**Kick-off: four-wheel mobile robot chassis for indoor carrying**

Integrators, laboratories and small warehouses ask our dealers for a low, self-navigating robot that carries goods between benches and racks. They fit their own loads, and expect the dealer to repair it with hand tools. We plan 100 a year at a middle price: cost matters, but not ahead of reliability.

**Load**
- 20 kg working payload. The structure must stand 50 kg.
- It carries a stacking tote, 410 x 410 mm outside, with a foot 371 mm square and 8 mm deep. The tote must not slide off. Other loads must be able to bolt on.

**Movement**
- Forward, sideways and turning on the spot, at 2.5 m/s forward.
- Ramps of 5 degrees, and 10 mm door sills taken head-on.
- Floors up to 5 mm out of flat, without losing grip at any wheel.

**Size**
- It passes a 700 mm doorway with 40 mm free on each side.
- At most 800 mm long, with the loading surface at most 400 mm up.
- 50 mm free under everything but the wheels.
- At most 30 kg, so that two people can lift it.

**Supply and surroundings**
- 24 V on board, 760 W rated draw, IP22.

**Safety**
- An emergency stop that works without the computer, and brings the robot from 2.5 m/s to a stand within 2.5 m on the level with 20 kg aboard.
- It notices people and obstacles on every side, with the tote in place.
- Either end takes a 250 N push anywhere across it without damage.

**Service**
- The battery can be changed without taking off the outer shell.
- A wheel with its drive comes off as one unit.

Processes, suppliers and layout are open. Please report any target that you can't meet, rather than working round it.

# The design

## What one wheel has to carry and push

I estimate the robot itself at 23 kg. With 20 kg aboard each wheel carries 43 x 9.81 / 4 = 105 N; with 50 kg it is 180 N.

- Ramp: 43 x 9.81 x sin 5° x 0.076 / 4 = 0.7 N m a wheel.
- Sill: a 152 mm wheel meets a 10 mm edge 38 mm ahead of its axle, so lifting it takes 105 x 0.038 = 4.0 N m about the edge. The rear wheels push too, which leaves 4.0 / (1 + 66/76) = 2.1 N m each.

The sill sets the torque.

## Sideways travel, uneven floors and 620 mm of width

| Question | Choice | Alternative | Why it loses |
|---|---|---|---|
| Sideways travel | Mecanum wheels, 15 rollers at 45° | Four steered wheels | Eight motors and drivers instead of four |
| | | Four plain wheels | Can't move sideways |
| Floor contact | Two sprung arms a corner | Rigid frame | A stiff frame stands on three wheels on an uneven floor, and Mecanum steering needs all four |
| Motor's place | In the hub | Inboard gearmotor | At the 620 mm limit a 58 mm wheel leaves 112 mm beside a 280 mm tub, where the arms must swing |
| Reduction | One planetary stage | Direct drive | The same motor gives 0.95 N m; the sill needs 2.1 |

Like roller hands lie on the diagonals. The wheelbase is 452 mm and the track 490 mm.

## A motor and a gear inside the wheel

A frameless 150 W outrunner with a 76 mm stator sits on a fixed hollow axle. Its rotor drives a 24-tooth sun; three 39-tooth planets on a fixed carrier turn a 102-tooth ring in the hub. The ratio is 102 / 24 = 4.25.

- Torque: 0.95 x 4.25 = 4.0 N m, about 3.8 after losses. Peak is about 8 N m.
- Speed: 1,500 / 4.25 = 353 rpm, or 2.8 m/s, at the motor's rated speed.
- Teeth: at peak the sun passes 8 / 4.25 = 1.9 N m, so each planet sees 1,900 / 9.6 / 3 = 66 N on a 6 mm face.
- Bearings: at 45° the side force equals the drive force, 8 / 0.076 = 105 N. The floor's contact wanders 14 mm either side of mid-wheel, so over the 46 mm between the hub's bearings the worse one sees (180 x 37 + 105 x 76) / 46 = 318 N, about a third of its static rating.

The gear fills the hub, and I left out a friction brake. That has a price on slopes which I can't accept (see the check).

## Arms that keep the wheels down

Two parallel 130 mm arms a corner keep the wheel upright through 10 mm of droop and 20 mm of bump. The damper stands inboard on the upper arm, where the wheel's force has 2.5 times the leverage of the spring's. A spring of about 44 N/mm therefore gives 44 x 0.4² = 7 N/mm at the wheel. 20 kg sinks the deck 7 mm. A floor 5 mm out of flat shifts 5 x 7 / 4 = 9 N, out of 56 N on an empty robot's wheel.

The arms are only 24 mm apart, so they work hard: the lower one takes (105 x 88 + 180 x 67) / 23.2 = 918 N along it. Two 8 mm bushes on a 6 mm pivot share that at 918 / (2 x 6 x 8) = 10 MPa; the drive's twist comes on top and is to be tested.

## A load path that bypasses the shell

Deck, four posts, base plate, bulkheads, springs and arms carry the load; the shell carries only itself, its sensors and buttons, and the squeeze of the deck's foam seal. 50 kg in the middle of the 4.76 mm deck bends it to 490 x 268 / 4 / 1,548 = 21 MPa, averaged over its width. The posts stand 12 mm inboard of the bulkheads' faces, so the base plate bends little.

Eight M6 screw heads surround the tote's foot with 1.5 mm of play. They are 6 mm high, under a rim 8 mm up. A 6 x 6 grid of M5 threads takes other loads.

## Seeing past the tote

A lidar at each end looks out of an open slot below the deck, 236 to 262 mm up. The slots' rear walls let them scan 209° and 222°. Beside each flank a blind triangle remains, reaching 0.84 m from the centre line; a twin ultrasonic sensor looks into it. The nose has a depth camera and two probes, the tail three probes. The bumper bars end at 230.5 mm, below the scan.

## Current, and stopping without the computer

Four drives at 7.4 A and 2 A of logic make 31.6 A, or 758 W. The 15 Ah pack has a 50 A fuse, and each axle's feed one of 25 A.

The stop button cuts the relays' coils directly. At rest they put a 1.5 ohm resistor on each axle's rail; some 1.4 s later two more short the motor phases. I reckon with 3 N m a wheel at 3 m/s, falling with speed: 4 x 3 / 0.076 / 3 = 53 N per m/s, so the robot runs 43 x 2.5 / 53 = 2.0 m.

## Pieces for 100 robots a year

Only the rollers, 6,000 a year, repay moulds.

| Pieces | Material | Process and what it asks |
|---|---|---|
| Tub, strap, grille, rear panel | aluminium 5052-H32, 1.9 mm | laser, folding where needed; 2 mm inside radii |
| Wheel plates | 5052-H32, 2.66 mm | laser, bent tabs with reliefs |
| Bulkheads, base plate, deck | 6061-T6 plate | laser; the bulkheads' and deck's precise holes and threads follow in a jig |
| Arms, knuckles | 6061-T6 | milling, pivots reamed |
| Hubs, hub covers, rotor hubs, stator mounts, posts | 6061-T6 | turning; related seats in one set-up |
| Axles, carriers, ring gears | steel C45 | turning, then milling or broaching |
| Suns, planets | 42CrMo4 | turning, hobbing; free run-out |
| Roller treads on cores | TPU on PA6-GF30 | moulding; grooves key the tread |
| Shell, side covers, bumper blocks | PA12 | powder printing; visible light panels painted |
| Bumper bars | mild steel S235 tube | draw bending |
| Lamp lens; inlays | resin; acrylic | printing; laser |
| Boards | FR4 | etched, populated |

Bought: motors, bearings, dampers, drivers, battery, computer, converter, lidars, sensors and switches.

## Leads, building and service

One 7 mm lead a wheel runs from a keyed plug between the arms, where its length holds as they swing, into the hollow axle. Apart from the pack's own leads, the harness crosses the base plate in four grommets and leaves the hatch free for the pack.

Wheels are built outward on their axles. Each pair of bulkheads is pressed together as a cage and screwed into the tub; arms, dampers and wheels follow, then drivers and battery. The base plate arrives with its electronics, then shell and deck.

For the battery, the deck's four screws and the strap's four come out. For a wheel, its plug is undone and three pivot screws come out: two at the knuckle and the lower arm's inner one, whose nut is reached through the hatch with the battery out. The plug is too wide to pass between the arms' eyes, so that arm comes away too. Hex keys and a spanner do both jobs. The hub's pressed and glued parts need a workshop, so there the dealer changes the whole wheel.

## Check against the brief

| Target | Verdict |
|---|---|
| 20 kg working, 50 kg structure | Deck at 21 MPa, against a yield of about 240; stresses in arms, pivots and axles still to be worked out, and the whole frame to be tested |
| Tote held, other loads bolted | Met: eight stops, 36 threads |
| All directions, 2.5 m/s | Met on rating: 2.8 m/s |
| 5° ramp | Met when driving: 0.7 of 3.8 N m; missed when standing on it, as it creeps (see below) |
| 10 mm sill | To be tested: 2.1 of 3.8 N m, but see below |
| Floor 5 mm out of flat | To be tested; 9 N shift |
| Doorway | Met: 548 mm over the axle caps, 555 at full bump; 72 mm free a side |
| 800 mm long | Met: 727 mm |
| Loading surface 400 mm | Met: 360 mm, 370 at full droop |
| 50 mm underneath | Met: 56 mm at the knuckles; tub screws 66 mm at full bump |
| 30 kg | To be weighed: 23 kg estimated, though a tally of pieces comes nearer 26 |
| 24 V, 760 W | 758 W reckoned; to be measured, as the margin is thin |
| IP22 | To be tested |
| Stop in 2.5 m | To be tested: 2.0 m reckoned, or 2.2 m if the robot weighs 26 kg |
| Notices obstacles all round | To be tested, above all beside the flanks: the blind triangle starts 400 mm wide, so the one sensor's cone must be checked against its corners, and sensors added if it misses them |
| 250 N push | Bar at 54 of 235 MPa, pushed midway between mounts 417 mm apart; the mounts, and the wheels that stand out beside the bar, to be worked out and tested |
| Battery and wheel service | Battery met; wheel met as one unit, but the battery and a lower arm must come out too |
| Middle price | Not costed; every piece must be priced before release |

One weak spot that I don't accept: parked on a 5° ramp, or halted there by the stop button or a flat pack, it creeps at an estimated 6 cm/s on its shorted motors, and can run into someone. Before release it needs brakes that hold it at any heading without current; until then it must keep off ramps. When the slope runs along the roller axes of one diagonal, only that diagonal's two wheels hold, so each brake must give 43 x 9.81 x sin 5° x 0.076 / (2 x √2) = 1.0 N m at the wheel. Still to be worked out are the brakes' place, as the hub is full, and the current that releases them, as the 760 W is nearly used up. The model still lacks these brakes.

Also open: the wheel plates' tabs run 1.7 mm inside the rolling circle, so a sharp sill may touch them. How far the tread gives on an edge must be worked out, and the tabs cut back if it gives more.

Weak spots that I accept:
- Sideways, 18 mm rollers won't climb a 10 mm sill.
- At full rated draw the pack lasts 360 / 760 hours, or 28 minutes; real running time is to be tested.
- Ride height and droop at each load need measuring.

design.py (build123d, millimetres) builds the pieces and their assembly, and ends with product, the parts list, where each made piece names the folder of its shop programs. Its other words: bodies: what moves as one, the first standing still; joins: how the copies of a body hold; joints: a tree, each at 0 in the pose drawn; stops: copies that meet at the end of a range; loops: pins that close a linkage; couples: gears, screws, belts and cables; rolls: how it runs on the floor; springs: their two ends; cables: drawn only; order: each copy with the way it comes from, and how far; show: about six seconds of the product at work; along: threaded on before the wire is fixed; carries: the load of its use; yearly: how many are made in a year; spec: the ratings, loads, sizes and flows of such a product; drives: what moves each axis; tools: tool points with their payload. Part 1 of 4:

FILE: design.py
"""Four-wheel Mecanum carrier: a sprung chassis with geared hub motors, under a faceted sensor shell and a load deck.

The nose points to -x. Pieces of which there is one at each end are drawn with +x pointing to that end.
"""

from collections import namedtuple
from math import acos, cos, degrees, dist, radians, sin, tan

from build123d import *


WHEEL_D, WHEELBASE, TRACK = 152, 452, 490
AXLE_Z = WHEEL_D / 2
CORNERS = [(-1, -1), (-1, 1), (1, -1), (1, 1)]  # end, side
ENDS = SIDES = (-1, 1)
THIN, BASE_T, PLATE_T, DECK_T, OUTER_T, INNER_T = 1.9, 3.04, 2.66, 4.76, 7.94, 9.53  # stock sheet and plate
FOAM_T, FOAM_SQUEEZED = 5, 3.4  # pads and seal
CLEAR = {2.5: 2.9, 3: 3.4, 4: 4.5, 5: 5.5, 6: 6.6}  # clearance holes
CLINCH_HOLE = {3: 4.2, 4: 5.4}  # for self-clinching nuts and standoffs
LEAD_IN, DECK_SINK, BOND = 0.5, 11.2, 0.06  # BOND: the play of a seat for retaining compound
SIGNAL_LEAD, SUPPLY_LEAD, POWER_LEAD, PHASE_CORE = 3.5, 4.5, 7, 2.2  # over their insulation

# Rollers and wheel plates; z runs outward along the axle from the middle of the wheel
ROLLERS, ROLLER_ANGLE = 15, 45
ROLLER_D, ROLLER_END_D, ROLLER_L = 18, 14.5, 43.6
ROLLER_R = (WHEEL_D - ROLLER_D) / 2
ROLLER_BUSH = (5, 7, 5, 11)  # bore, outside, length, flange; it bears 9 MPa under a whole wheel's 180 N
CORE_D, CORE_BORE, CORE_SEAT_D, CORE_SEAT_DEPTH = 10, 6.6, 6.95, 4.3
CORE_GROOVE_D, CORE_GROOVE_W, CORE_GROOVE_Z, CORE_DRAFT = 9, 4, 10, 0.75  # the grooves key the tread
SPINDLE_D = 4.9  # h9 tube; it runs free in the bushes once their press fit has closed them
SPINDLE_BORE, SPINDLE_L, TAB_GAP = 3.1, 45.9, 46  # tube and tabs fit closely on one M3 screw
PLATE_Z, PLATE_BORE, PLATE_RIM, TAB_W, TAB_BEND_R = 23, 92, 59.5, 10, 2.7
TAB_CORNER = TAB_GAP / 2 / sin(radians(ROLLER_ANGLE)) - PLATE_Z  # where the planes of plate and tab meet
TAB_ROOT = TAB_CORNER - TAB_BEND_R * tan(radians(ROLLER_ANGLE / 2))
TAB_REACH = (PLATE_Z - TAB_GAP / 2 * cos(radians(ROLLER_ANGLE))) / sin(radians(ROLLER_ANGLE)) - (TAB_CORNER - TAB_ROOT)
TOOTH_TIP, TOOTH_HEEL, TAB_RELIEF = 3, -6, 1.5

# Hub motor
HUB_D, HUB_BORE, HUB_MOUTH, HUB_FACE, HUB_BOSS_D, HUB_BOSS_Z = 112, 95, -20, 25.5, 60, 27.5
HUB_PILOT_D, HUB_EYE, HUB_BOLT_R, HUB_THREAD = PLATE_BORE - 0.2, 21, 51.75, 9
FACE_HOLES, FACE_HOLE_R, FACE_HOLE_D, FACE_HOLE_DEPTH = 6, 22, 5, 2  # blind, for a pin spanner
HUB_BOLTS = ROLLERS // 3  # one to three tabs, so that both plates' tabs pair up in every position
INNER_BEARING, ROTOR_BEARING, OUTER_BEARING, PLANET_BEARING = (17, 30, 7), (12, 21, 5), (17, 26, 5), (8, 16, 5)  # 6903, 6801, 6803, 688
SEAT_TIGHT = 0.01  # the outer rings turn, so their seats are N7
INNER_BEARING_Z, ROTOR_BEARING_Z, OUTER_BEARING_Z = -26.5, -5, 20.5
COVER_FACE, COVER_BOSS_D, COVER_BOSS_Z, COVER_LIP_D, COVER_SPIGOT_Z = -25.5, 42, -28.5, 26, -17.5
FLANGE_D, FLANGE_Z, FLANGE_T, FLANGE_BOLTS = 37, -36, 6.5, (25, 13)
PILOT_D, PILOT_L, COLLAR_D, AXLE_BORE, AXLE_STEP_Z, AXLE_END_Z = 12, 4, 20, 9, -7.5, 25.2
LEAD_W, LEAD_Z, LEAD_SLOT, LINER_T, LINER_L = 7.5, -15, 10, 0.5, 3.5  # the cores' way out of the axle
KEY_W, KEY_L, KEY_Z, KEY_SEAT, KEY_TOP = 3, 8, -13, 1.8, 1.4  # DIN 6885 key 3 x 3 x 8
CLIP_GROOVE_D, CLIP_GROOVE_W, CLIP_D, CLIP_T = 11.5, 1.1, 16, 1  # DIN 471 circlip 12
FLATS, FLATS_Z, FLATS_PLAY, FLATS_R = 9, 16.5, 0.04, 0.5  # the carrier is bonded on this square: 57 MPa at peak torque
STATOR_D, STATOR_BORE, STATOR_Z, STATOR_L, STATOR_SLOTS, WINDING = 76, 44, -9.5, 9.5, 18, 2.5
MOUNT_HUB_D, MOUNT_FLANGE_D, MOUNT_FLANGE_Z, MOUNT_RECESS_D, MOUNT_RECESS_Z = 26, 50, -13.5, 34.5, -7
DOWEL_D, STATOR_PIN_Z, STATOR_PIN_L, STATOR_PIN_OUT = 3, -4, 6, 1.5  # the pin sets a stator tooth on the middle Hall sensor
MAGNET_BORE, YOKE_BORE, YOKE_D, YOKE_Z, POLES = 77, 83, 87, -11, 20
ROTOR_HUB_D, ROTOR_LIP_D, ROTOR_WEB_Z, ROTOR_FACE_Z, SUN_BOLT_R = 33, 18.5, 3, 6, 14
MODULE, SUN_TEETH, PLANET_TEETH, PLANETS, BACKLASH = 0.8, 24, 39, 3, 0.06
RING_TEETH, ORBIT = SUN_TEETH + 2 * PLANET_TEETH, MODULE * (SUN_TEETH + PLANET_TEETH) / 2  # 102 / 24 = 4.25 to 1
GEAR_Z, GEAR_W, RING_D, RING_SEAT_D, RING_PIN_R, RING_PIN_HOLE, RING_ADDENDUM = 10, 6, 94, 84, 44.5, 3.03, 0.9
SUN_FLANGE_D, SUN_SHANK, KNURL_TIGHT, SUN_BORE, SUN_SINK, CLIP_ROOM = 37, 17, 0.05, 12.4, 6.72, 1.8  # the sun's shank is knurled
PLANET_LIP_D, PLANET_PIN, PIN_HOLE, PIN_HEAD_D, CARRIER_D, CARRIER_T, RACE_SHOULDER = 14, 8, 7, 10.4, 65, 3.5, 19.5
HALL_R, HALL_SPAN, HALL_BOLT_R, HALL_BOLT_ANGLE, BOARD_T = (14.5, 44), 130, 19.3, 42, 1.6
CAP_D, CAP_T = 20.4, 3.5
AXLE_THREAD, SUN_THREAD, HALL_THREAD, RING_PIN_DEPTH = 10, 6, 6, 4  # depths

# Suspension: two equal arms a corner; an arm is drawn flat, with x along its pivots and y from the inner to the outer one
ARM_L, ARM_T, ARM_GAP, ARM_SLOPE, DROOP, BUMP = 130, 12, 24, 15, 4.7, 9
PIVOT_D, PIVOT_THREAD, PIVOT_THREAD_L, PIVOT_FIT = 6, 5, 9.5, 5.97  # ISO 7379 shoulder screws
LONG_PIVOT, KNUCKLE_PIVOT, DAMPER_PIVOT, EYE_ROOM, LUG_THREAD = 70, 40, 20, 10, 11
BUSH_D, BUSH_L, BUSH_FLANGE_D, BUSH_FLANGE_T = 8, 8, 12, 1
SPIGOT_D, SPIGOT_TIGHT, SPACER_BORE, TIE_D, TIE_AT, TIE_SPIGOT = 9, 0.04, 6.03, 12.7, (56, 186), 7  # pressed into the bulkheads
ARM_ROOT_W, ARM_TIP_W, ARM_NECK, ARM_HEEL, ARM_RIB, ARM_FILLET = 50, 19.6, 14, 24, 8, 3.5
OUTER_PIVOT_Y = 192
INNER_PIVOT_Y = OUTER_PIVOT_Y - ARM_L * cos(radians(ARM_SLOPE))
OUTER_PIVOT_Z = (AXLE_Z - ARM_GAP / 2, AXLE_Z + ARM_GAP / 2)
INNER_PIVOT_Z = tuple(z + ARM_L * sin(radians(ARM_SLOPE)) for z in OUTER_PIVOT_Z)
CHEEK_T, CHEEK_R, FORK_LEAD_IN, KNUCKLE_T, KNUCKLE_BORE_D, KNUCKLE_BORE_DEPTH = 9, 8, 1, 9, 8, 4.5
KNUCKLE_GAP, PILOT_DEPTH = KNUCKLE_PIVOT - 2 * CHEEK_T, PILOT_L + 2.5  # the cable bush's collar is shut in under the pilot
KNUCKLE_REACH = TRACK / 2 + FLANGE_Z - OUTER_PIVOT_Y
DAMPER_X, DAMPER_TOP, DAMPER_ON_ARM, EYE_D, EYE_W = 170, (84, 180), 83, 12, 9.5
DAMPER_D, DAMPER_BODY_L, ROD_D, SEAT_D, TOP_SEAT, FOOT_SEAT, SPACER_D = 16, 60, 5, 26, 20, 21, 12
PISTON_Z, PISTON_D, PISTON_T, BUMP_STOP_Z, BUMP_STOP_D = 55, 12, 4, 24, 14  # above the damper's foot
SPRING_D, SPRING_WIRE, SPRING_COILS, SPRING_SQUEEZE = 26, 4, 5.5, 4.3

# Tub and bulkheads; a bulkhead is drawn flat, with x across the robot and y up
TUB_HALF_W, TUB_Z, TUB_BEND_R, TUB_WING_Z, TUB_KEEL = 140, 88, 2, 152, (186, 133)
SKIRT_Z = 205
TUB_TOP, TUB_FLOOR, TUB_INSIDE = SKIRT_Z - BASE_T, TUB_Z + THIN, TUB_HALF_W - THIN
INNER_X = 156  # outer face of the inner bulkhead
OUTER_X = INNER_X - INNER_T + LONG_PIVOT  # outer face of the outer bulkhead: a pivot's shoulder runs through both
BAY = OUTER_X - OUTER_T - INNER_X
ARM_X = INNER_X + BAY / 2
ARM_SWEEP = WHEELBASE / 2 - ARM_X
INNER_MID, OUTER_MID = INNER_X - INNER_T / 2, OUTER_X - OUTER_T / 2
STEM_HALF_W, STEM_TOP = 76, 132
INNER_SIDE_BOLTS, OUTER_SIDE_BOLTS, FLOOR_BOLTS, TOP_BOLTS, EDGE_THREAD = (112, 190), (163, 190), (-100, 0, 100), (-104, 104), 10
BUS_GROMMET, BUS_HOLE, LAMP_HOLE = (0, 133), 24, 10  # the plugs pass these holes
WHEEL_SOCKET, WHEEL_SOCKET_BACK, ELBOW_OUT, ELBOW_REACH = (26, sum(INNER_PIVOT_Z) / 2), 18, 28, 22  # level with the arms' gap
PORT, PORT_Z, PORT_PANEL, PORT_BOLTS = (90, 40), 133, (112, 56), (102, 44)
SOCKET_D, CHARGER_D, SOCKET_Y, ROCKER = 16, 19, 30, (22, 30)  # GX16 for CAN, GX20 for the charger, and a 30 x 22 rocker
EARTH_AT = (65, 111)  # on each wall, the screw for an antistatic strap
GRILLE_SLOT, GRILLE_PITCH = (76, 4), 9
LAMP_EDGE, LAMP_TOP, LAMP_DEPTH, LAMP_WALL = [(128, 153), (112, 153), (60, 162), (0, 165)], 192, 18, 2
LAMP_BOLT, LAMP_Z, LAMP_STRIP = (116, 176), 178, (130, 12, 3)
COVER_HALF_L, COVER_HALF_W, COVER_BROW = 245, 150, 186
BROW_W, BROW_BOLT, COVER_BOSS, COVER_GRIP = 12, (238, 40), 11, 4.5
COVER_EDGE = [(-245, 184), (-164, 150), (-128, 93), (-20, 91), (-60, 135), (222, 171), (245, 186)]
COVER_FLARE, FLARE_OUT = [(-52, 137), (214, 171), (-22, 157)], 6
COVER_BADGE, COVER_BOLTS = [(-160, 153), (-132, 177), (-8, 172), (-58, 140)], [(-125, 188), (125, 188), (-85, 122)]

# Shell
WALL, LEDGE_Z, WAIST_Z, DECK_Z, FLANK, SEAM, INLAY_PLAY = 2.5, 236, 262, 355, 222, 0.3, 0.4
ROOF_Z = DECK_Z - FOAM_SQUEEZED
Hood = namedtuple("Hood", "tip corner shoulder brow roof slot skirt bumper")
NOSE = Hood(tip=322, corner=138, shoulder=208, brow=302, roof=215, slot=214, skirt=326, bumper=340)
TAIL = Hood(tip=332, corner=138, shoulder=248, brow=298, roof=228, slot=186, skirt=338, bumper=368)
EAVE_Z, EAVE_ANGLE, SHOULDER_R, CORNER_R = 340, 33, 110, 10
SKIRT_CORNER, SKIRT_ANGLE, SKIRT_R, RIM_W, ROOF_OPENING = 131, 35, 44, 19, (176, 192)
BOSS_D, BOSS_H, TAPPING_PILOT, TAPPING_CLEAR, INSERT_HOLE, INSERT_L = 8, 10, 2.3, 3.2, 5, 6
PANEL_EDGE = [(48, SKIRT_Z, 224.5), (53, 274, 254), (104, 323, 254), (180, 341, 226.3)]  # x, z and how far out
PANEL_TOP, PANEL_BOLTS = 206, [(28, 232), (58, 312)]
GILL_EDGE, GILL_BOLTS = [60, 73, 98, 125, 161, 180, 190], [(64, 273), (110, 316)]
PANEL_BADGE, BADGE_T, BADGE_SINK = [(-76, 24), (-40, 51), (90, 53), (34, 6)], 1.5, 0.5  # x, and up the slope
SONAR_PITCH, SONAR_D, SONAR_Z, SONAR_H, SONAR_BOARD, SONAR_BOLT_X = 23, 16, 297, 12, (62, 20), 26
CREST, CREST_H, CREST_BEVEL = [(8, 112), (32, 112), (84, 14)], 7, 7  # up the slope, and across
HOOD_LIGHT = [(47, 146), (47, 163), (88, 178), (88, 156)]
HOOD_WINDOW = [(42, 122), (74, 130), (70, 62)]
CAMERA_Z, CAMERA_FRONT, CAMERA_BODY, CAMERA_BOLT_Y = 279, (80, 16), (90, 24, 22), 53
PROBE_D, PROBE_Y, PROBE_Z, PROBE_BACK = 16, 106, 280, 24
STOP_AT, BUTTON_AT, BUTTON_HOLE = (82, -150), (150, 242), 16
LIDAR_X, LIDAR_BASE, LIDAR_HEAD_D, LIDAR_H, LIDAR_BOLTS = 272, (56, 56, 27), 56, 54, 42
BAR, BAR_WALL, BAR_Z, BAR_KNEE, BAR_BEND_R, BAR_LEG = 19.05, 1.2, 221, 135.5, 58, 84
BLOCK = (38, 26, 30)  # long, wide, high
BLOCK_BACK, BLOCK_BOLT, BLOCK_INSERT, SOCKET_PLAY, GUSSET = 24, (6, 6.5), (6, 9.5), 0.8, 35
BASE_INSET, HATCH, SEAL_INSET = 3, (226, 148), 3
DECK, DECK_R, DECK_GRID, DECK_HOLES = 410, 12, 70, 6
POST_AT, POST_D, POST_THREAD = (134, 120), 15.88, 16
TOTE_STOP = (192, 105)  # screw heads round the tote's foot, under its rim
BASE_GROMMET, BASE_GROMMET_HOLE, BASE_GROMMET_BORE = (126, 94), 20, 15  # the harness leaves the hatch free for the pack
COMB_Z, COMB_D, COMB_H, COMB_W, COMB_WALL, COMB_LIP = 265, 20, 29, 10, 3, 0.6
CLIP_PAD, CLIP_H = (12, 12, 1), 4  # self-adhesive cable clips

# Supply and controls
BATTERY, PAD, PAD_Y = (170, 125, 72), (150, 44), 32
STRAP_W, STRAP_FOOT, STRAP_PLAY, STRAP_BOLT, STRAP_WING = 50, 21, 0.6, (100, 14), (30, 22)
DRIVER, DRIVER_AT, DRIVER_BOLTS = (88, 54, 22), (54, 104), (76, 42)
BOARD, BOARD_BOLTS, BOARD_LIFT = (104, 84), (94, 74), 10
CONTROLLER_AT, POWER_AT = (-58, -148), (58, -148)
COMPUTER, COMPUTER_AT, COMPUTER_BOLTS = (120, 96, 42), (-50, 151), (132, 76)
CONVERTER, CONVERTER_AT, CONVERTER_BOLTS = (64, 74, 28), (72, 140), (76, 60)
RECEIVER, RECEIVER_AT = (26, 44, 14), (-150, -168)
DRIVE_BOARD, DRIVE_BOLTS, DRIVE_X = (160, 60), (75, 50), 151  # one for each axle, inboard of it
RESISTOR, RESISTOR_AT, RESISTOR_BOLT, RESISTOR_PINS = (16, 50, 16), (188, 112), (10.7, 19.85), 72
PLUG, EAR_T = 6, 3  # how far a socket stands out of a case; a case's mounting ears
BATTERY_PLUGS = {"minus": (-34, 58), "plus": (-48, 58), "switch": (34, 58), "charge": (48, 58)}
DRIVER_PLUGS = {"CAN in": -34, "CAN out": -18, "supply": -2, "motor": 18}
COMPUTER_PLUGS, CONVERTER_PLUGS = (-40, -20, 0, 20, 40), (-12, 12)
POWER_PLUGS = {"battery": (28, 22), "feed 1": (-30, 26), "feed 2": (-10, 26),
               "button": (24, -34), "stop": (10, -34), "converter": (-6, -34), "controller": (-24, -34)}
DRIVE_PLUGS = {"feed": (-2, 15.5), "resistor": (-40, 12), "control": (14, 24), "driver": (60, -22), "phases": (60, -9)}  # the last two: one a side
CONTROLLER_PLUGS = {"lamp": (-33, 35), "receiver": (-20, 35), "probe 2": (-7, 35), "computer": (5.5, 35), "CAN": (19, 35), "sonar 2": (32, 35),
                    "probe 1": (-33, -35), "probe 5": (-20, -35), "probe 3": (-7, -35), "probe 4": (6, -35), "sonar 1": (19, -35),
                    "supply": (32, -35), "drive 1": (-44, 12), "drive 2": (-44, -12)}
FUSES_AT, FUSE_PEG = [(-4, -8), (-4, 4)], 2.4
HALL_PADS, HALL_SENSOR_R = (34.5, 122), 40  # radius and angle of the Hall board's lead; radius of its sensors

# The load
TOTE, TOTE_FOOT, TOTE_RIB, TOTE_WALL = (410, 410, 214), 8, 13, 2.5
TOTE_BANDS, TOTE_END_RIBS, TOTE_SIDE_RIBS, TOTE_GRIP = (92, 174), (60, 150), (74, 166), 26
CARTON, CARTON_X = (165, 340, 404), -6


def damper_length(lift=0.0):
    """Between the eyes, with the arms lifted by so many degrees."""
    return dist(DAMPER_TOP, damper_foot(lift))


def damper_foot(lift=0.0):
    slope = radians(ARM_SLOPE - lift)
    return INNER_PIVOT_Y + DAMPER_ON_ARM * cos(slope), INNER_PIVOT_Z[1] - DAMPER_ON_ARM * sin(slope)


CLIP_Z = ROTOR_BEARING_Z + 2 * ROTOR_BEARING[2]
SUN_FACE = GEAR_Z - 0.5
PLANET_D, PLANET_LIP = MODULE * (PLANET_TEETH + 2), GEAR_W - PLANET_BEARING[2]
CAP_Z = OUTER_BEARING_Z + OUTER_BEARING[2]
AXLE_BORE_END = LEAD_Z + LEAD_W / 2
SHORT_SPACER = DAMPER_X - EYE_ROOM / 2 - INNER_X
LONG_SPACER = OUTER_X - OUTER_T - DAMPER_X - EYE_ROOM / 2
LUG_SEAT = DAMPER_PIVOT - EYE_ROOM  # so much of the damper screw's shoulder sits in the arm
SPRING_PILOT = SPRING_D - 2 * SPRING_WIRE - 0.6
SPRING_L = damper_length() - TOP_SEAT - FOOT_SEAT
STROKE_OUT, STROKE_IN = damper_length(-DROOP) - damper_length(), damper_length() - damper_length(BUMP)
ON_FLOOR = (Align.CENTER, Align.CENTER, Align.MIN)
HANGING = (Align.CENTER, Align.CENTER, Align.MAX)
FLIP = Rot(X=180)


def polar(r, angle):
    return r * cos(radians(angle)), r * sin(radians(angle))


def both(points):
    """Each point and its twin across the middle."""
    return [(x, side * y) for x, y in points for side in SIDES]


def four(x, y):
    return [(end * x, side * y) for end, side in CORNERS]


def outline(points):
    """A polygon's points in counter-clockwise order, whichever way round they run."""
    area = sum(a[0] * b[1] - b[0] * a[1] for a, b in zip(points, [*points[1:], points[0]]))
    return list(points) if area > 0 else list(points)[::-1]


def corners_at(sketch, points):
    return [v for v in sketch.vertices() if any(dist((v.X, v.Y), p) < 0.01 for p in points)]


def turned(profile):
    """A solid of revolution about z from points (diameter, z)."""
    with BuildPart(mode=Mode.PRIVATE) as body:
        with BuildSketch(Plane.XZ):
            Polygon(*outline([(d / 2, z) for d, z in profile]), align=None)
        revolve(axis=Axis.Z)
    return body.part


# ---------------------------------------------------------------- shell

def slope_plane(size):
    """The hood's slope: x runs up it from the brow, y across."""
    up = Vector(size.roof - size.tip, 0, ROOF_Z - size.brow).normalized()
    return Plane(origin=(size.tip, 0, size.brow), x_dir=up, z_dir=(up.Z, 0, -up.X))


def eave_plane(side):
    return Plane(origin=(0, side * FLANK, EAVE_Z), z_dir=(0, side * sin(radians(EAVE_ANGLE)), cos(radians(EAVE_ANGLE))))


def flank_plane(side, inset=0.0):
    """A flank seen from the near side: x along the robot, y up, z toward -y."""
    return Plane.XZ.offset(-side * (FLANK - inset))


def shell_plan(tip, corner, shoulder, corner_r, shoulder_r, inset):
    with BuildSketch(mode=Mode.PRIVATE) as plan:
        Polygon((-30, -FLANK), (shoulder, -FLANK), (tip, -corner), (tip, corner), (shoulder, FLANK), (-30, FLANK), align=None)
        fillet(corners_at(plan, both([(shoulder, FLANK)])), shoulder_r)
        fillet(corners_at(plan, both([(tip, corner)])), corner_r)
        if inset:
            offset(amount=-inset, kind=Kind.INTERSECTION)
    return plan.sketch


def skirt_shoulder(size):
    return size.skirt - (FLANK - SKIRT_CORNER) * tan(radians(SKIRT_ANGLE))


def skirt_plan(size, inset=0.0):
    return shell_plan(size.skirt, SKIRT_CORNER, skirt_shoulder(size), SKIRT_R, CORNER_R, inset)


def hood_body(size, inset=0.0):
    """The hood's outer body, or the room inside it."""
    with BuildPart(mode=Mode.PRIVATE) as body:
        with BuildSketch(Plane.XY.offset(WAIST_Z + inset)):
            add(shell_plan(size.tip, size.corner, size.shoulder, CORNER_R, SHOULDER_R, inset))
        extrude(amount=ROOF_Z - WAIST_Z - 2 * inset)
        for facet in (slope_plane(size), *map(eave_plane, SIDES)):
            split(bisect_by=facet.offset(-inset), keep=Keep.BOTTOM)
    return body.part


def waist_bolts(size):
    return both([(100, FLANK - 11), (size.slot - 11, 150)])


def skirt_bolts(size):
    return both([(30, FLANK - 10), (128, FLANK - 10), (size.skirt - 10, 70)])


def hood_shell(size):
    """What both hoods share: the skin, a floor over the scan slot, a rim on the skirt and an opening under the deck."""
    with BuildPart(mode=Mode.PRIVATE) as hood:
        add(hood_body(size))
        add(hood_body(size, WALL), mode=Mode.SUBTRACT)
        with BuildSketch(Plane.XY.offset(WAIST_Z)):
            RectangleRounded(2 * (size.slot - RIM_W), 2 * (FLANK - RIM_W), CORNER_R)
        extrude(amount=WALL, mode=Mode.SUBTRACT)
        with BuildSketch(Plane.XY.offset(ROOF_Z)):
            RectangleRounded(2 * ROOF_OPENING[0], 2 * ROOF_OPENING[1], CORNER_R)
        extrude(amount=-WALL, mode=Mode.SUBTRACT)
        with Locations(Pos(Z=WAIST_Z)), Locations(*waist_bolts(size)):
            Cylinder(BOSS_D / 2, BOSS_H, align=ON_FLOOR)
            Cylinder(TAPPING_PILOT / 2, BOSS_H, align=ON_FLOOR, mode=Mode.SUBTRACT)
        for side in SIDES:
            with BuildSketch(flank_plane(side, WALL / 2)):
                with Locations(PANEL_BOLTS[1], *GILL_BOLTS):
                    Circle(TAPPING_CLEAR / 2)
                with Locations((0, SONAR_Z)):
                    Circle(8)  # the side sensor's lead
            extrude(amount=WALL, both=True, mode=Mode.SUBTRACT)
        split(bisect_by=Plane.YZ.offset(SEAM), keep=Keep.TOP)
    return hood.part


def crest(inset):
    """The raised chevron on the nose, or the hollow under it."""
    with BuildPart(mode=Mode.PRIVATE) as body:
        for height, narrow in ((-1.5 * inset, 0.2 * inset), (CREST_H - inset, CREST_BEVEL + 0.7 * inset)):
            with BuildSketch(slope_plane(NOSE).offset(height)):
                Polygon(*outline([(s, -y) for s, y in CREST] + CREST[::-1]), align=None)
                if narrow:
                    offset(amount=-narrow, kind=Kind.INTERSECTION)
        loft(ruled=True)
    return body.part


def make_nose_hood():
    with BuildPart() as hood:
        add(hood_shell(NOSE))
        add(crest(0))
        add(crest(WALL), mode=Mode.SUBTRACT)
        with BuildSketch(slope_plane(NOSE)):
            for points in (HOOD_LIGHT, HOOD_WINDOW):
                for side in SIDES:
                    Polygon(*outline([(s, side * y) for s, y in points]), align=None)
            offset(amount=INLAY_PLAY, kind=Kind.INTERSECTION)
        extrude(amount=-BADGE_SINK, mode=Mode.SUBTRACT)
        inside = Plane.YZ.offset(NOSE.tip - WALL)
        with BuildSketch(inside):
            with Locations(*[(side * CAMERA_BOLT_Y, CAMERA_Z) for side in SIDES]):
                Circle(BOSS_D / 2)
                Circle(TAPPING_PILOT / 2, mode=Mode.SUBTRACT)
        extrude(amount=-BOSS_H)
        with BuildSketch(inside):
            with Locations((0, CAMERA_Z)):
                SlotOverall(CAMERA_FRONT[0] + 0.6, CAMERA_FRONT[1] + 0.6)
            with Locations(*[(side * PROBE_Y, PROBE_Z) for side in SIDES]):
                Circle(PROBE_D / 2)
        extrude(amount=WALL, mode=Mode.SUBTRACT)
    return hood.part


def tail_probe_planes():
    """One probe looks aft, and one out of each slanting corner."""
    planes = [Plane(origin=(TAIL.tip, 0, PROBE_Z), x_dir=(0, 0, 1), z_dir=(1, 0, 0))]
    for side in SIDES:
        along = Vector(TAIL.shoulder - TAIL.tip, side * (FLANK - TAIL.corner), 0).normalized()
        spot = Vector(TAIL.tip, side * TAIL.corner, PROBE_Z) + along * PROBE_BACK
        planes.append(Plane(origin=spot, x_dir=(0, 0, 1), z_dir=(side * along.Y, -side * along.X, 0)))
    return planes


def stop_plane():
    slope = slope_plane(TAIL)
    return slope.shift_origin(slope.from_local_coords((STOP_AT[0], -STOP_AT[1])))


def make_tail_hood():
    with BuildPart() as hood:
        add(hood_shell(TAIL))
        with BuildSketch(*tail_probe_planes()):
            Circle(PROBE_D / 2)
        with BuildSketch(stop_plane()):
            Circle(BUTTON_HOLE / 2 + 0.1)  # 16 mm panel cut-out
        extrude(amount=-WALL - 0.1, mode=Mode.SUBTRACT)
    return hood.part


def skirt_body(size, inset=0.0):
    """The skirt's outer body with the scan slot taken out, or the room inside it."""
    with BuildPart(mode=Mode.PRIVATE) as body:
        with BuildSketch(Plane.XY.offset(SKIRT_Z)):
            add(skirt_plan(size, inset))
        extrude(amount=WAIST_Z - SKIRT_Z - inset)
        with Locations((size.slot - inset, 0, LEDGE_Z - inset)):
            Box(size.skirt, 3 * FLANK, WAIST_Z, align=(Align.MIN, Align.CENTER, Align.MIN), mode=Mode.SUBTRACT)
    return body.part


def skirt_shell(size):
    with BuildPart(mode=Mode.PRIVATE) as skirt:
        add(skirt_body(size))
        add(skirt_body(size, WALL), mode=Mode.SUBTRACT)
        with BuildSketch(Plane.XY.offset(WAIST_Z)):
            RectangleRounded(2 * (size.slot - RIM_W), 2 * (FLANK - RIM_W), CORNER_R)
            with Locations(*waist_bolts(size)):
                Circle(TAPPING_CLEAR / 2)
        extrude(amount=-WALL, mode=Mode.SUBTRACT)
        with BuildSketch(Plane.XY.offset(LEDGE_Z)):
            with Locations((LIDAR_X, 0)):
                Circle(LIDAR_HEAD_D / 2 + 1.5)
        extrude(amount=-WALL, mode=Mode.SUBTRACT)
        with BuildSketch(Plane.XY.offset(SKIRT_Z)):  # feet for the inserts
            with Locations(*skirt_bolts(size)):
                RectangleRounded(17, 17, 2)
                Circle(INSERT_HOLE / 2, mode=Mode.SUBTRACT)
        extrude(amount=BOSS_H)
        for side in SIDES:
            with BuildSketch(flank_plane(side, WALL / 2)):
                with Locations(PANEL_BOLTS[0]):
                    Circle(TAPPING_CLEAR / 2)
            extrude(amount=WALL, both=True, mode=Mode.SUBTRACT)
        split(bisect_by=Plane.YZ.offset(SEAM), keep=Keep.TOP)
    return skirt.part


def make_nose_skirt():
    with BuildPart() as skirt:
        add(skirt_shell(NOSE))
    return skirt.part


def make_tail_skirt():
    with BuildPart() as skirt:
        add(skirt_shell(TAIL))
        with BuildSketch(flank_plane(-1)):
            with Locations(BUTTON_AT):
                Circle(BUTTON_HOLE / 2 + 0.1)  # 16 mm panel cut-out
        extrude(amount=-WALL, mode=Mode.SUBTRACT)
    return skirt.part


def panel_slope():
    """The side panel's top facet on the near side: x along the robot, y up the slope."""
    _, z, out = PANEL_EDGE[2]
    return Plane(origin=(0, -out, z), x_dir=(1, 0, 0), z_dir=eave_plane(-1).z_dir)


def panel_body(inset):
    foot, waist, shoulder, tip = PANEL_EDGE
    rise = tan(radians(EAVE_ANGLE))
    top = shoulder[1] + (shoulder[2] - PANEL_TOP) * rise
    with BuildPart(mode=Mode.PRIVATE) as body:
        with BuildSketch(Plane.YZ):
            Polygon(*outline([(-PANEL_TOP, SKIRT_Z), *[(-out, z) for _, z, out in (foot, waist, shoulder)], (-PANEL_TOP, top)]), align=None)
            if inset:
                offset(amount=-inset, kind=Kind.INTERSECTION)
        extrude(amount=2 * tip[0], both=True)
        with BuildSketch(Plane.XZ):
            half = [(x, z) for x, z, _ in PANEL_EDGE] + [(tip[0] + 4, top + 1)]
            Polygon(*half, *[(-x, z) for x, z in half[::-1]], align=None)
            if inset:
                offset(amount=-inset, kind=Kind.INTERSECTION)
        extrude(amount=2 * FLANK, mode=Mode.INTERSECT)
    return body.part


def panel_bolts():
    return [(end * x, z) for x, z in PANEL_BOLTS for end in ENDS]


def make_side_panel():
    out = PANEL_EDGE[1][2]
    with BuildPart() as panel:
        add(panel_body(0))
        add(panel_body(WALL), mode=Mode.SUBTRACT)
        with BuildSketch(flank_plane(-1)):
            with Locations(*panel_bolts()):
                Circle(BOSS_D / 2)
        extrude(amount=out - FLANK)
        with BuildSketch(Plane.XZ.offset(out - SONAR_H)):
            with Locations(*[(end * SONAR_BOLT_X, SONAR_Z) for end in ENDS]):
                Circle(BOSS_D / 2)
                Circle(TAPPING_PILOT / 2, mode=Mode.SUBTRACT)
        extrude(amount=SONAR_H - WALL)
        add(panel_body(0), mode=Mode.INTERSECT)
        with BuildSketch(Plane.YZ):  # the room of the flank and its eave
            rise = (FLANK - PANEL_TOP + 5) * tan(radians(EAVE_ANGLE))
            Polygon(*outline([(-FLANK, SKIRT_Z - 1), (-FLANK, EAVE_Z + SEAM), (5 - PANEL_TOP, EAVE_Z + SEAM + rise), (5 - PANEL_TOP, SKIRT_Z - 1)]),
                    align=None)
        extrude(amount=FLANK, both=True, mode=Mode.SUBTRACT)
        with BuildSketch(flank_plane(-1)):
            with Locations(*panel_bolts()):
                Circle(TAPPING_PILOT / 2)
        extrude(amount=BOSS_H - 1, mode=Mode.SUBTRACT)
        with BuildSketch(Plane.XZ.offset(out)):
            with Locations((0, SONAR_Z)), GridLocations(SONAR_PITCH, 1, 2, 1):
                Circle(SONAR_D / 2 + 0.3)
        extrude(amount=-WALL, mode=Mode.SUBTRACT)
        with BuildSketch(panel_slope()):
            Polygon(*outline(PANEL_BADGE), align=None)
            offset(amount=INLAY_PLAY, kind=Kind.INTERSECTION)
        extrude(amount=-BADGE_SINK, mode=Mode.SUBTRACT)
    return panel.part


def gill(end):
    """The black insert between the near side panel and the flank, aft (1) or forward (-1) of the panel."""
    with BuildPart(mode=Mode.PRIVATE) as insert:
        for k, (low, high) in enumerate(zip(PANEL_EDGE, PANEL_EDGE[1:])):
            for step in range(3):
                x, z, out = (a + (b - a) * step / 2 for a, b in zip(low, high))
                edge = GILL_EDGE[2 * k + step]
                with BuildSketch(Plane.XY.offset(z)):
                    Polygon(*outline([(end * (x + 0.4), -FLANK), (end * edge, -FLANK), (end * edge, -FLANK - 1.2), (end * (x + 0.4), 0.5 - out)]),
                            align=None)
            loft()
        with BuildSketch(flank_plane(-1)):
            with Locations(*[(end * x, z) for x, z in GILL_BOLTS]):
                Circle(TAPPING_PILOT / 2)
        extrude(amount=BOSS_H - 1, mode=Mode.SUBTRACT)
    return insert.part


def make_right_gill():
    with BuildPart() as insert:
        add(gill(1))
    return insert.part


def make_left_gill():
    with BuildPart() as insert:
        add(gill(1))
        mirror(about=Plane.YZ, mode=Mode.REPLACE)
    return insert.part


def inlay(points):
    """A flat plate of black acrylic that is glued into a shallow recess."""
    with BuildPart() as plate:
        with BuildSketch() as shape:
            Polygon(*outline(points), align=None)
            fillet(shape.vertices(), 1)
        extrude(amount=BADGE_T)
    return plate.part


def make_panel_badge():
    return inlay(PANEL_BADGE)


def make_cover_badge():
    return inlay(COVER_BADGE)


def make_hood_light():
    return inlay(HOOD_LIGHT)


def make_hood_window():
    return inlay(HOOD_WINDOW)


def bar_leg_plane(side):
    """At the end of a bumper bar, on the base plate: x points on along the bar. The bar's middle is the origin of x and y."""
    along = Vector(-sin(radians(SKIRT_ANGLE)), side * cos(radians(SKIRT_ANGLE)), 0)
    knee = Vector(0, side * BAR_KNEE, SKIRT_Z)
    return Plane(origin=knee + along * BAR_LEG, x_dir=along, z_dir=(0, 0, 1))


def bar_path():
    tips = [bar_leg_plane(side) for side in SIDES]
    knees = [tip.origin - tip.x_dir * BAR_LEG for tip in tips]
    return [Vector(p.X, p.Y, 0) for p in (tips[0].origin, *knees, tips[1].origin)]


def make_bumper_bar():
    start, knee = bar_path()[:2]
    with BuildPart() as bar:
        with BuildLine():
            FilletPolyline(*bar_path(), radius=BAR_BEND_R)
        with BuildSketch(Plane(origin=start, x_dir=(0, 0, 1), z_dir=knee - start)):
            RectangleRounded(BAR, BAR, 2 * BAR_WALL)
            RectangleRounded(BAR - 2 * BAR_WALL, BAR - 2 * BAR_WALL, BAR_WALL, mode=Mode.SUBTRACT)
        sweep()
    return bar.part


def block_bolts():
    return both([BLOCK_BOLT])


def make_bumper_block():
    length, width, height = BLOCK
    with BuildPart() as block:
        with Locations((BLOCK_BACK, 0)):
            Box(length, width, height, align=(Align.MAX, Align.CENTER, Align.MIN))
        chamfer(block.edges().group_by(Axis.Z)[-1] + block.edges().filter_by(Axis.Z), 1)
        with BuildSketch(Plane.YZ):  # socket for the bar's end
            with Locations((0, BAR_Z - SKIRT_Z)):
                RectangleRounded(BAR + SOCKET_PLAY, BAR + SOCKET_PLAY, 2 * BAR_WALL)
        extrude(amount=-length, mode=Mode.SUBTRACT)
        with Locations(*block_bolts()):
            Cylinder(BLOCK_INSERT[0] / 2, BLOCK_INSERT[1] + 3, align=ON_FLOOR, mode=Mode.SUBTRACT)
    return block.part


def cover_plane():
    return Plane.XZ.offset(COVER_HALF_W)


def near_cover():
    with BuildPart(mode=Mode.PRIVATE) as cover:
        with BuildSketch(cover_plane()):
            Polygon(*COVER_EDGE, (COVER_HALF_L, TUB_TOP), (-COVER_HALF_L, TUB_TOP), align=None)
        extrude(amount=-WALL)
        with BuildSketch(Plane.XY.offset(COVER_BROW)):  # it wraps round both ends of the tub
            with Locations(*[(end * (COVER_HALF_L - WALL / 2), -(COVER_HALF_W + SEAM) / 2) for end in ENDS]):
                Rectangle(WALL, COVER_HALF_W - SEAM)
        extrude(amount=TUB_TOP - COVER_BROW)
        with BuildSketch(Plane.XY.offset(TUB_TOP)):
            with Locations((0, -SEAM)):
                Rectangle(2 * COVER_HALF_L, COVER_HALF_W - SEAM, align=(Align.CENTER, Align.MAX))
            Rectangle(2 * (COVER_HALF_L - BROW_W), 2 * TUB_HALF_W + 1, mode=Mode.SUBTRACT)
            with Locations(*four(*BROW_BOLT)):
                Circle(CLEAR[3] / 2 + 0.2, mode=Mode.SUBTRACT)
        extrude(amount=-WALL)
        heel, tail, crown = (cover_plane().from_local_coords(p) for p in COVER_FLARE)
        with BuildPart():  # the flare along the lower edge
            with BuildSketch(cover_plane()):
                Polygon(*outline(COVER_FLARE), align=None)
            extrude(amount=FLARE_OUT + 1)
            split(bisect_by=Plane(origin=crown - Vector(0, 0.4, 0), z_dir=(heel - Vector(0, FLARE_OUT, 0) - crown).cross(tail - crown)),
                  keep=Keep.BOTTOM)
        with BuildSketch(Plane.XZ.offset(TUB_HALF_W)):
            with Locations(*COVER_BOLTS):
                Circle(COVER_BOSS / 2)
        extrude(amount=COVER_HALF_W - TUB_HALF_W - WALL)
        with Locations(cover_plane()), Locations(*COVER_BOLTS):  # sunk screws
            CounterBoreHole(CLEAR[3] / 2 + 0.2, 3.3, COVER_HALF_W - TUB_HALF_W - COVER_GRIP, COVER_HALF_W - TUB_HALF_W)
        with BuildSketch(cover_plane()):
            Polygon(*outline(COVER_BADGE), align=None)
            offset(amount=INLAY_PLAY, kind=Kind.INTERSECTION)
        extrude(amount=-BADGE_SINK, mode=Mode.SUBTRACT)
    return cover.part


def make_left_cover():
    with BuildPart() as cover:
        add(near_cover())
    return cover.part


def make_right_cover():
    with BuildPart() as cover:
        add(near_cover())
        mirror(about=Plane.XZ, mode=Mode.REPLACE)
    return cover.part


def lamp_outline(inset=0.0):
    with BuildSketch(mode=Mode.PRIVATE) as shape:
        half = [(LAMP_EDGE[0][0], LAMP_TOP), *LAMP_EDGE]
        Polygon(*outline(half + [(-y, z) for y, z in half[-2::-1]]), align=None)
        if inset:
            offset(amount=-inset, kind=Kind.INTERSECTION)
    return shape.sketch


def lamp_bolts():
    return [(side * LAMP_BOLT[0], LAMP_BOLT[1]) for side in SIDES]


def make_lamp_lens():
    with BuildPart() as lens:
        extrude(lamp_outline(), amount=LAMP_DEPTH)
        chamfer(lens.edges().group_by(Axis.Z)[-1], LAMP_WALL - 0.5)
        extrude(lamp_outline(LAMP_WALL), amount=LAMP_DEPTH - LAMP_WALL, mode=Mode.SUBTRACT)
        with Locations(*lamp_bolts()):
            Cylinder(6.5, LAMP_DEPTH, align=ON_FLOOR)
        with Locations(Pos(Z=LAMP_DEPTH)), Locations(*lamp_bolts()):
            CounterBoreHole(CLEAR[4] / 2, 4.5, LAMP_DEPTH - 5)
    return lens.part


# ---------------------------------------------------------------- tub, bulkheads and deck

def tub_wall_holes():
    """x, z and diameter of the holes in each wall."""
    bolts = [(end * x, z, CLEAR[4]) for x, heights in ((INNER_MID, INNER_SIDE_BOLTS), (OUTER_MID, OUTER_SIDE_BOLTS)) for z in heights for end in ENDS]
    return bolts + [(x, z, CLINCH_HOLE[3]) for x, z in COVER_BOLTS] + [(*EARTH_AT, CLINCH_HOLE[4])]


def driver_bolts():
    return [(x + dx, y + dy) for x, y in four(*DRIVER_AT) for dx, dy in four(DRIVER_BOLTS[0] / 2, DRIVER_BOLTS[1] / 2)]


def tub_floor_holes():
    holes = [(end * INNER_MID, y, CLEAR[4]) for end in ENDS for y in FLOOR_BOLTS]
    return holes + [(x, y, CLEAR[3]) for x, y in driver_bolts()] + [(x, y, CLINCH_HOLE[4]) for x, y in four(*STRAP_BOLT)]


def tub_wall_edge():
    """A wall's end: up round the damper's spring, down again, and slanting up to the outer bulkhead."""
    return [(INNER_X, TUB_WING_Z), (TUB_KEEL[0], TUB_WING_Z), TUB_KEEL, (TUB_KEEL[0] + 4, TUB_KEEL[1]), (OUTER_X, TUB_WING_Z), (OUTER_X, TUB_TOP)]


def make_tub():
    with BuildPart() as tub:
        with BuildSketch(Plane.YZ):
            with Locations((0, TUB_Z)):
                RectangleRounded(2 * TUB_HALF_W, TUB_TOP, TUB_BEND_R + THIN, align=(Align.CENTER, Align.MIN))
            with Locations((0, TUB_FLOOR)):
                RectangleRounded(2 * TUB_INSIDE, TUB_TOP, TUB_BEND_R, align=(Align.CENTER, Align.MIN), mode=Mode.SUBTRACT)
        extrude(amount=OUTER_X, both=True)
        with BuildSketch(Plane.XZ):
            half = [(INNER_X, TUB_Z - 1), *tub_wall_edge()]
            Polygon(*half, *[(-x, z) for x, z in half[::-1]], align=None)
        extrude(amount=TUB_HALF_W + 1, both=True, mode=Mode.INTERSECT)
        with BuildSketch(Plane.XZ):
            for x, z, d in tub_wall_holes():
                with Locations((x, z)):
                    Circle(d / 2)
        extrude(amount=TUB_HALF_W, both=True, mode=Mode.SUBTRACT)
        with BuildSketch(Plane.XY.offset(TUB_Z)):
            for x, y, d in tub_floor_holes():
                with Locations((x, y)):
                    Circle(d / 2)
        extrude(amount=THIN, mode=Mode.SUBTRACT)
    return tub.part


def pivot_points():
    """Where the arms hang on a bulkhead."""
    return [(side * INNER_PIVOT_Y, z) for side in SIDES for z in INNER_PIVOT_Z]


def spigot_points():
    """Where the dampers' spacers and the tie posts are pressed in."""
    return [(side * y, z) for side in SIDES for y, z in (DAMPER_TOP, TIE_AT)]


def wheel_sockets():
    return [(side * WHEEL_SOCKET[0], WHEEL_SOCKET[1]) for side in SIDES]


def edge_holes(thickness, side_bolts, floor_bolts=()):
    """Planes on a bulkhead's edges where the tapped holes begin; z points out of the edge."""
    mid = thickness / 2
    holes = [Plane(origin=(side * TUB_INSIDE, z, mid), z_dir=(side, 0, 0)) for side in SIDES for z in side_bolts]
    holes += [Plane(origin=(y, TUB_TOP, mid), z_dir=(0, 1, 0)) for y in TOP_BOLTS]
    return holes + [Plane(origin=(y, TUB_FLOOR, mid), z_dir=(0, -1, 0)) for y in floor_bolts]


def tapped(d, depth, pitch):
    """A blind tapped hole from z = 0 down: the thread, and the drill's further depth and point."""
    core = d - pitch
    floor = -depth - 3 * pitch
    return turned([(0, 0), (d, 0), (d, -depth), (core, -depth), (core, floor), (0, floor - 0.3 * core)])


def inner_bulkhead_blank():
    with BuildSketch(mode=Mode.PRIVATE) as blank:
        with Locations((0, TUB_FLOOR)):
            Rectangle(2 * TUB_INSIDE, TUB_TOP - TUB_FLOOR, align=(Align.CENTER, Align.MIN))
        chamfer(blank.vertices().group_by(Axis.Y)[0], 2 * TUB_BEND_R)
        with Locations(*wheel_sockets()):
            Circle(SOCKET_D / 2 + 0.2, mode=Mode.SUBTRACT)
        with Locations(BUS_GROMMET):
            Circle(BUS_HOLE / 2, mode=Mode.SUBTRACT)
    return blank.sketch


def make_inner_bulkhead():
    with BuildPart() as bulkhead:
        extrude(inner_bulkhead_blank(), amount=INNER_T)
        for points, d in ((pivot_points(), PIVOT_D), (spigot_points(), SPIGOT_D)):
            with Locations(Pos(Z=INNER_T)), Locations(*points):
                CounterSinkHole(d / 2, d / 2 + LEAD_IN, counter_sink_angle=90)
        with Locations(*edge_holes(INNER_T, INNER_SIDE_BOLTS, FLOOR_BOLTS)):
            add(tapped(4, EDGE_THREAD, 0.7), mode=Mode.SUBTRACT)
    return bulkhead.part


def outer_bulkhead_blank():
    half = [(STEM_HALF_W, TUB_FLOOR), (STEM_HALF_W, STEM_TOP), (TUB_INSIDE, TUB_WING_Z), (TUB_INSIDE, TUB_TOP)]
    with BuildSketch(mode=Mode.PRIVATE) as blank:
        Polygon(*half, *[(-y, z) for y, z in half[::-1]], align=None)
        fillet([v for v in blank.vertices() if v.Y < TUB_WING_Z - 1], 8)
        with Locations((0, PORT_Z)):
            RectangleRounded(*PORT, 5, mode=Mode.SUBTRACT)
        with Locations((0, LAMP_Z)):
            Circle(LAMP_HOLE / 2, mode=Mode.SUBTRACT)
    return blank.sketch


def port_bolts():
    return [(y, PORT_Z + z) for y, z in four(PORT_BOLTS[0] / 2, PORT_BOLTS[1] / 2)]


def make_outer_bulkhead():
    with BuildPart() as bulkhead:
        extrude(outer_bulkhead_blank(), amount=OUTER_T)
        with Locations(Pos(Z=OUTER_T)), Locations(*pivot_points()):
            CounterSinkHole(PIVOT_D / 2, PIVOT_D / 2 + LEAD_IN, counter_sink_angle=90)
        with Locations(*spigot_points()), Locations(FLIP):
            CounterSinkHole(SPIGOT_D / 2, SPIGOT_D / 2 + LEAD_IN, counter_sink_angle=90)
        with Locations(*port_bolts(), *lamp_bolts()):
            Hole(4 / 2)
        with Locations(*edge_holes(OUTER_T, OUTER_SIDE_BOLTS)):
            add(tapped(4, EDGE_THREAD, 0.7), mode=Mode.SUBTRACT)
    return bulkhead.part


def port_panel():
    with BuildSketch(mode=Mode.PRIVATE) as panel:
        with Locations((0, PORT_Z)):
            RectangleRounded(*PORT_PANEL, 4)
        with Locations(*port_bolts()):
            Circle(CLEAR[4] / 2, mode=Mode.SUBTRACT)
    return panel.sketch


def make_front_grille():
    with BuildPart() as grille:
        with BuildSketch():
            add(port_panel())
            with Locations((0, PORT_Z)), GridLocations(1, GRILLE_PITCH, 1, 4):
                SlotOverall(*GRILLE_SLOT, mode=Mode.SUBTRACT)
        extrude(amount=THIN)
    return grille.part


def make_rear_panel():
    with BuildPart() as panel:
        with BuildSketch():
            add(port_panel())
            for side, d in zip(SIDES, (SOCKET_D, CHARGER_D)):
                with Locations((side * SOCKET_Y, PORT_Z)):
                    Circle(d / 2 + 0.1, mode=Mode.SUBTRACT)
            with Locations((0, PORT_Z)):
                Rectangle(ROCKER[0] + 0.2, ROCKER[1] + 0.2, mode=Mode.SUBTRACT)
        extrude(amount=THIN)
    return panel.part


def end_frame(end):
    """Turns what is drawn for the tail to the nose."""
    return Rot(Z=90 - 90 * end)


def block_places():
    return [end_frame(end) * Pos(X=size.bumper) * bar_leg_plane(side).location for end, size in zip(ENDS, (NOSE, TAIL)) for side in SIDES]


def around(centre, pitch):
    return [(centre[0] + x, centre[1] + y) for x, y in four(pitch[0] / 2, pitch[1] / 2)]


def drive_bolts():
    return [(k * DRIVE_BOLTS[0], side * DRIVE_BOLTS[1] / 2) for k in (-1, 0, 1) for side in SIDES]


def resistor_bolts():
    return [(way * RESISTOR_BOLT[0], way * RESISTOR_BOLT[1]) for way in (-1, 1)]

def base_bolts():
    """Where things are screwed to the base plate."""
    return {
        "bulkhead": [(end * x, y) for end in ENDS for x in (INNER_MID, OUTER_MID) for y in TOP_BOLTS],
        "skirt": [(end * x, y) for end, size in zip(ENDS, (NOSE, TAIL)) for x, y in skirt_bolts(size)],
        "block": [tuple((place * Pos(*spot)).position)[:2] for place in block_places() for spot in block_bolts()],
        "post": four(*POST_AT),
        "lidar": [p for end in ENDS for p in around((end * LIDAR_X, 0), (LIDAR_BOLTS, LIDAR_BOLTS))],
        "case": around(COMPUTER_AT, COMPUTER_BOLTS) + around(CONVERTER_AT, CONVERTER_BOLTS)
        + [(end * (RESISTOR_AT[0] + x), end * (RESISTOR_AT[1] + y)) for end in ENDS for x, y in resistor_bolts()],
        "brow": four(*BROW_BOLT),
        "board": around(CONTROLLER_AT, BOARD_BOLTS) + around(POWER_AT, BOARD_BOLTS)
        + [(end * DRIVE_X + across, along) for end in ENDS for along, across in drive_bolts()],
    }


def make_base_plate():
    sizes = {"bulkhead": CLEAR[4], "skirt": CLEAR[4], "block": CLEAR[5], "post": CLEAR[6], "lidar": CLEAR[3]}
    with BuildPart() as plate:
        with BuildSketch():
            for end, size in zip(ENDS, (NOSE, TAIL)):
                with Locations(end_frame(end)):
                    add(skirt_plan(size, BASE_INSET))
            for place in block_places():  # tongues under the bumper blocks, flared toward the plate
                with Locations(place * Pos(BLOCK_BACK - BLOCK[0] / 2, 0, -SKIRT_Z)):
                    RectangleRounded(BLOCK[0], BLOCK[1], 3)
                inward = 1 if (place * Pos(Y=1)).position.length < place.position.length else -1
                half = [(BLOCK[0] / 2, 0), (BLOCK[0] / 2, inward * BLOCK[1] / 2),
                        (BLOCK[0] / 2 + GUSSET * tan(radians(SKIRT_ANGLE)), inward * (BLOCK[1] / 2 + GUSSET))]
                with Locations(place * Pos(BLOCK_BACK - BLOCK[0] / 2, 0, -SKIRT_Z)):
                    Polygon(*outline(half + [(-x, y) for x, y in half[::-1]]), align=None)
            RectangleRounded(*HATCH, CORNER_R, mode=Mode.SUBTRACT)
            with Locations(*four(*BASE_GROMMET)):
                Circle(BASE_GROMMET_HOLE / 2, mode=Mode.SUBTRACT)
            for use, spots in base_bolts().items():
                with Locations(*spots):
                    Circle(sizes.get(use, CLINCH_HOLE[3]) / 2, mode=Mode.SUBTRACT)
        extrude(amount=BASE_T)
    return plate.part


def deck_grid():
    return [(spot.position.X, spot.position.Y) for spot in GridLocations(DECK_GRID, DECK_GRID, DECK_HOLES, DECK_HOLES).local_locations]


def tote_stops():
    return four(*TOTE_STOP) + four(*TOTE_STOP[::-1])


def deck_blank():
    with BuildSketch(mode=Mode.PRIVATE) as blank:
        RectangleRounded(DECK, DECK, DECK_R)
    return blank.sketch


def make_deck():
    with BuildPart() as deck:
        extrude(deck_blank(), amount=DECK_T)
        with Locations(Pos(Z=DECK_T)):
            with Locations(*four(*POST_AT)):
                CounterSinkHole(CLEAR[5] / 2, DECK_SINK / 2, counter_sink_angle=90)
            with Locations(*deck_grid()):
                Hole(5 / 2)  # M5 for the user's load
            with Locations(*tote_stops()):
                Hole(6 / 2)
    return deck.part


def make_deck_seal():  # closes the deck's threads and the opening in the roof
    with BuildPart() as seal:
        with BuildSketch():
            RectangleRounded(DECK - 2 * SEAL_INSET, DECK - 2 * SEAL_INSET, DECK_R - SEAL_INSET)
            with Locations(*four(*POST_AT)):
                Circle(POST_D / 2 + 0.5, mode=Mode.SUBTRACT)
            with Locations(*tote_stops()):
                Circle(CLEAR[6] / 2, mode=Mode.SUBTRACT)
        extrude(amount=FOAM_T)
    return seal.part


def post_profile():
    length, c = DECK_Z - SKIRT_Z, LEAD_IN
    return [(POST_D - 2 * c, 0), (POST_D, c), (POST_D, length - c), (POST_D - 2 * c, length)]


def make_deck_post():
    length = DECK_Z - SKIRT_Z
    with BuildPart() as post:
        add(turned([(0, 0), *post_profile(), (0, length)]))
        with Locations(Pos(Z=length)):
            add(tapped(5, POST_THREAD, 0.8), mode=Mode.SUBTRACT)
        with Locations(Rot(X=180)):
            add(tapped(6, POST_THREAD, 1), mode=Mode.SUBTRACT)
    return post.part


def make_cable_comb():  # bonded on a deck post: the signal leads stack in its narrow slot, and a feed lies in the wide one
    with BuildPart() as comb:
        Cylinder(COMB_D / 2, COMB_H, align=ON_FLOOR)
        with BuildSketch(Plane.YZ):
            for side, slot in ((1, SIGNAL_LEAD), (-1, POWER_LEAD)):
                face = COMB_D / 2 + slot
                finger = [(0, 0), (face + COMB_WALL, 0), (face + COMB_WALL, COMB_H), (face, COMB_H), (face - COMB_LIP, COMB_H - COMB_WALL / 2),
                          (face, COMB_H - COMB_WALL), (face, COMB_WALL), (0, COMB_WALL)]
                Polygon(*outline([(side * y, z) for y, z in finger]), align=None)
        extrude(amount=COMB_W / 2, both=True)
        with Locations(FLIP):
            CounterSinkHole(POST_D / 2 + 0.2, POST_D / 2 + 0.2 + LEAD_IN, counter_sink_angle=90)
    return comb.part


def strap_sizes():
    """Half the inside length, and the inside height over the tub's floor."""
    return BATTERY[0] / 2 + STRAP_PLAY, BATTERY[2] + 2 * FOAM_SQUEEZED


def make_battery_strap():  # a hat over the pack, with a wing down each side
    half, high = strap_sizes()
    wide = BATTERY[1] / 2 + STRAP_PLAY
    with BuildPart() as strap:
        with BuildSketch(Plane.XZ) as section:
            inside = [(half + STRAP_FOOT, 0), (half, 0), (half, high)]
            outside = [(half + THIN, high + THIN), (half + THIN, THIN), (half + STRAP_FOOT, THIN)]
            Polygon(*outline(inside + [(-x, z) for x, z in inside[::-1] + outside[::-1]] + outside), align=None)
            for points, radius in (([inside[2], outside[1]], TUB_BEND_R), ([inside[1], outside[0]], TUB_BEND_R + THIN)):
                fillet(corners_at(section, [(end * x, z) for x, z in points for end in ENDS]), radius)
        extrude(amount=STRAP_W / 2, both=True)
        with BuildSketch(Plane.YZ) as section:
            rim = [(wide, high), (wide, high - STRAP_WING[1]), (wide + THIN, high - STRAP_WING[1]), (wide + THIN, high + THIN)]
            Polygon(*outline(rim + [(-y, z) for y, z in rim[::-1]]), align=None)
            for (y, z), radius in ((rim[0], TUB_BEND_R), (rim[3], TUB_BEND_R + THIN)):
                fillet(corners_at(section, [(side * y, z) for side in SIDES]), radius)
        extrude(amount=STRAP_WING[0] / 2, both=True)
        with Locations(*four(*STRAP_BOLT)):
            Hole(CLEAR[4] / 2, 2 * THIN)
    return strap.part


def make_battery_pad():  # the strap squeezes it by a third
    with BuildPart() as pad:
        with BuildSketch():
            RectangleRounded(*PAD, 4)
        extrude(amount=FOAM_T)
    return pad.part


# ---------------------------------------------------------------- suspension

def arm_blank(upper):
    """An arm's outline and window. The upper arm steps round the spring, and has a lug for the damper's eye."""
    root, tip, r = ARM_ROOT_W / 2, ARM_TIP_W / 2, ARM_T / 2
    neck, lug = ARM_L - ARM_NECK, DAMPER_X + EYE_ROOM / 2 - ARM_X
    side = DAMPER_X + SEAT_D / 2 + 1.5 - ARM_X
    outer = [(root, -r), (root, ARM_HEEL), (ARM_SWEEP + tip, neck), (ARM_SWEEP + tip, ARM_L + r), (ARM_SWEEP - tip, ARM_L + r),
             (ARM_SWEEP - tip, neck)]
    step = [(side, DAMPER_ON_ARM + r), (lug, DAMPER_ON_ARM + r), (lug, DAMPER_ON_ARM - r), (side, DAMPER_ON_ARM - r), (side, 52)] if upper else []
    with BuildSketch(mode=Mode.PRIVATE) as blank:
        Polygon(*outer, *step, (-root, r + 2), (-root, -r), align=None)
        fillet([v for v in blank.vertices() if r < v.Y < ARM_L and abs(v.X - lug) > 0.01], ARM_FILLET)
        with BuildSketch(mode=Mode.SUBTRACT) as window:
            near, far = (-root + 1.8 * ARM_RIB, r + 5), (root - ARM_RIB, r + 5)
            Polygon(near, far, (root - ARM_RIB, ARM_HEEL + 2), *([(27, 60), (side + ARM_RIB, 46)] if upper else [(42, 107)]), align=None)
            fillet(window.vertices(), ARM_FILLET)
    return blank.sketch


def arm_bores():
    """Planes on the sides of the two eyes, z pointing out, with the eye's width."""
    return [(Plane(origin=(x + way * w / 2, y, 0), z_dir=(way, 0, 0)), w) for x, y, w in ((0, 0, ARM_ROOT_W), (ARM_SWEEP, ARM_L, ARM_TIP_W))
            for way in (1, -1)]


def lug_plane():
    return Plane(origin=(DAMPER_X + EYE_ROOM / 2 - ARM_X, DAMPER_ON_ARM, 0), z_dir=(-1, 0, 0))


def arm(upper):
    with BuildPart() as link:
        extrude(arm_blank(upper), amount=ARM_T / 2, both=True)
        with BuildSketch(Plane.YZ):
            with Locations((ARM_L / 2, 0)):
                SlotCenterToCenter(ARM_L, ARM_T)
        extrude(amount=ARM_L, both=True, mode=Mode.INTERSECT)
        for face, width in arm_bores():
            with Locations(face):
                CounterSinkHole(BUSH_D / 2, BUSH_D / 2 + LEAD_IN, width, 90)
        if upper:
            with Locations(lug_plane()):
                Cylinder(PIVOT_D / 2, LUG_SEAT, align=HANGING, mode=Mode.SUBTRACT)
            with Locations(lug_plane().offset(-LUG_SEAT)):
                add(tapped(PIVOT_THREAD, LUG_THREAD, 0.8), mode=Mode.SUBTRACT)
    return link.part


def make_lower_arm():
    return arm(upper=False)


def make_upper_arm():
    return arm(upper=True)


def flange_bolts():
    return four(FLANGE_BOLTS[0] / 2, FLANGE_BOLTS[1] / 2)


def knuckle_pivots():
    """On the cheek under the screws' heads."""
    return [Plane(origin=(x, KNUCKLE_PIVOT / 2, -KNUCKLE_REACH), z_dir=(0, 1, 0)) for x in (-ARM_GAP / 2, ARM_GAP / 2)]


def knuckle_profile():
    with BuildSketch(mode=Mode.PRIVATE) as profile:
        Rectangle(ARM_GAP + 2 * CHEEK_R, KNUCKLE_REACH + CHEEK_R, align=(Align.CENTER, Align.MAX))
        fillet(profile.vertices().group_by(Axis.Y)[0], CHEEK_R)
    return profile.sketch
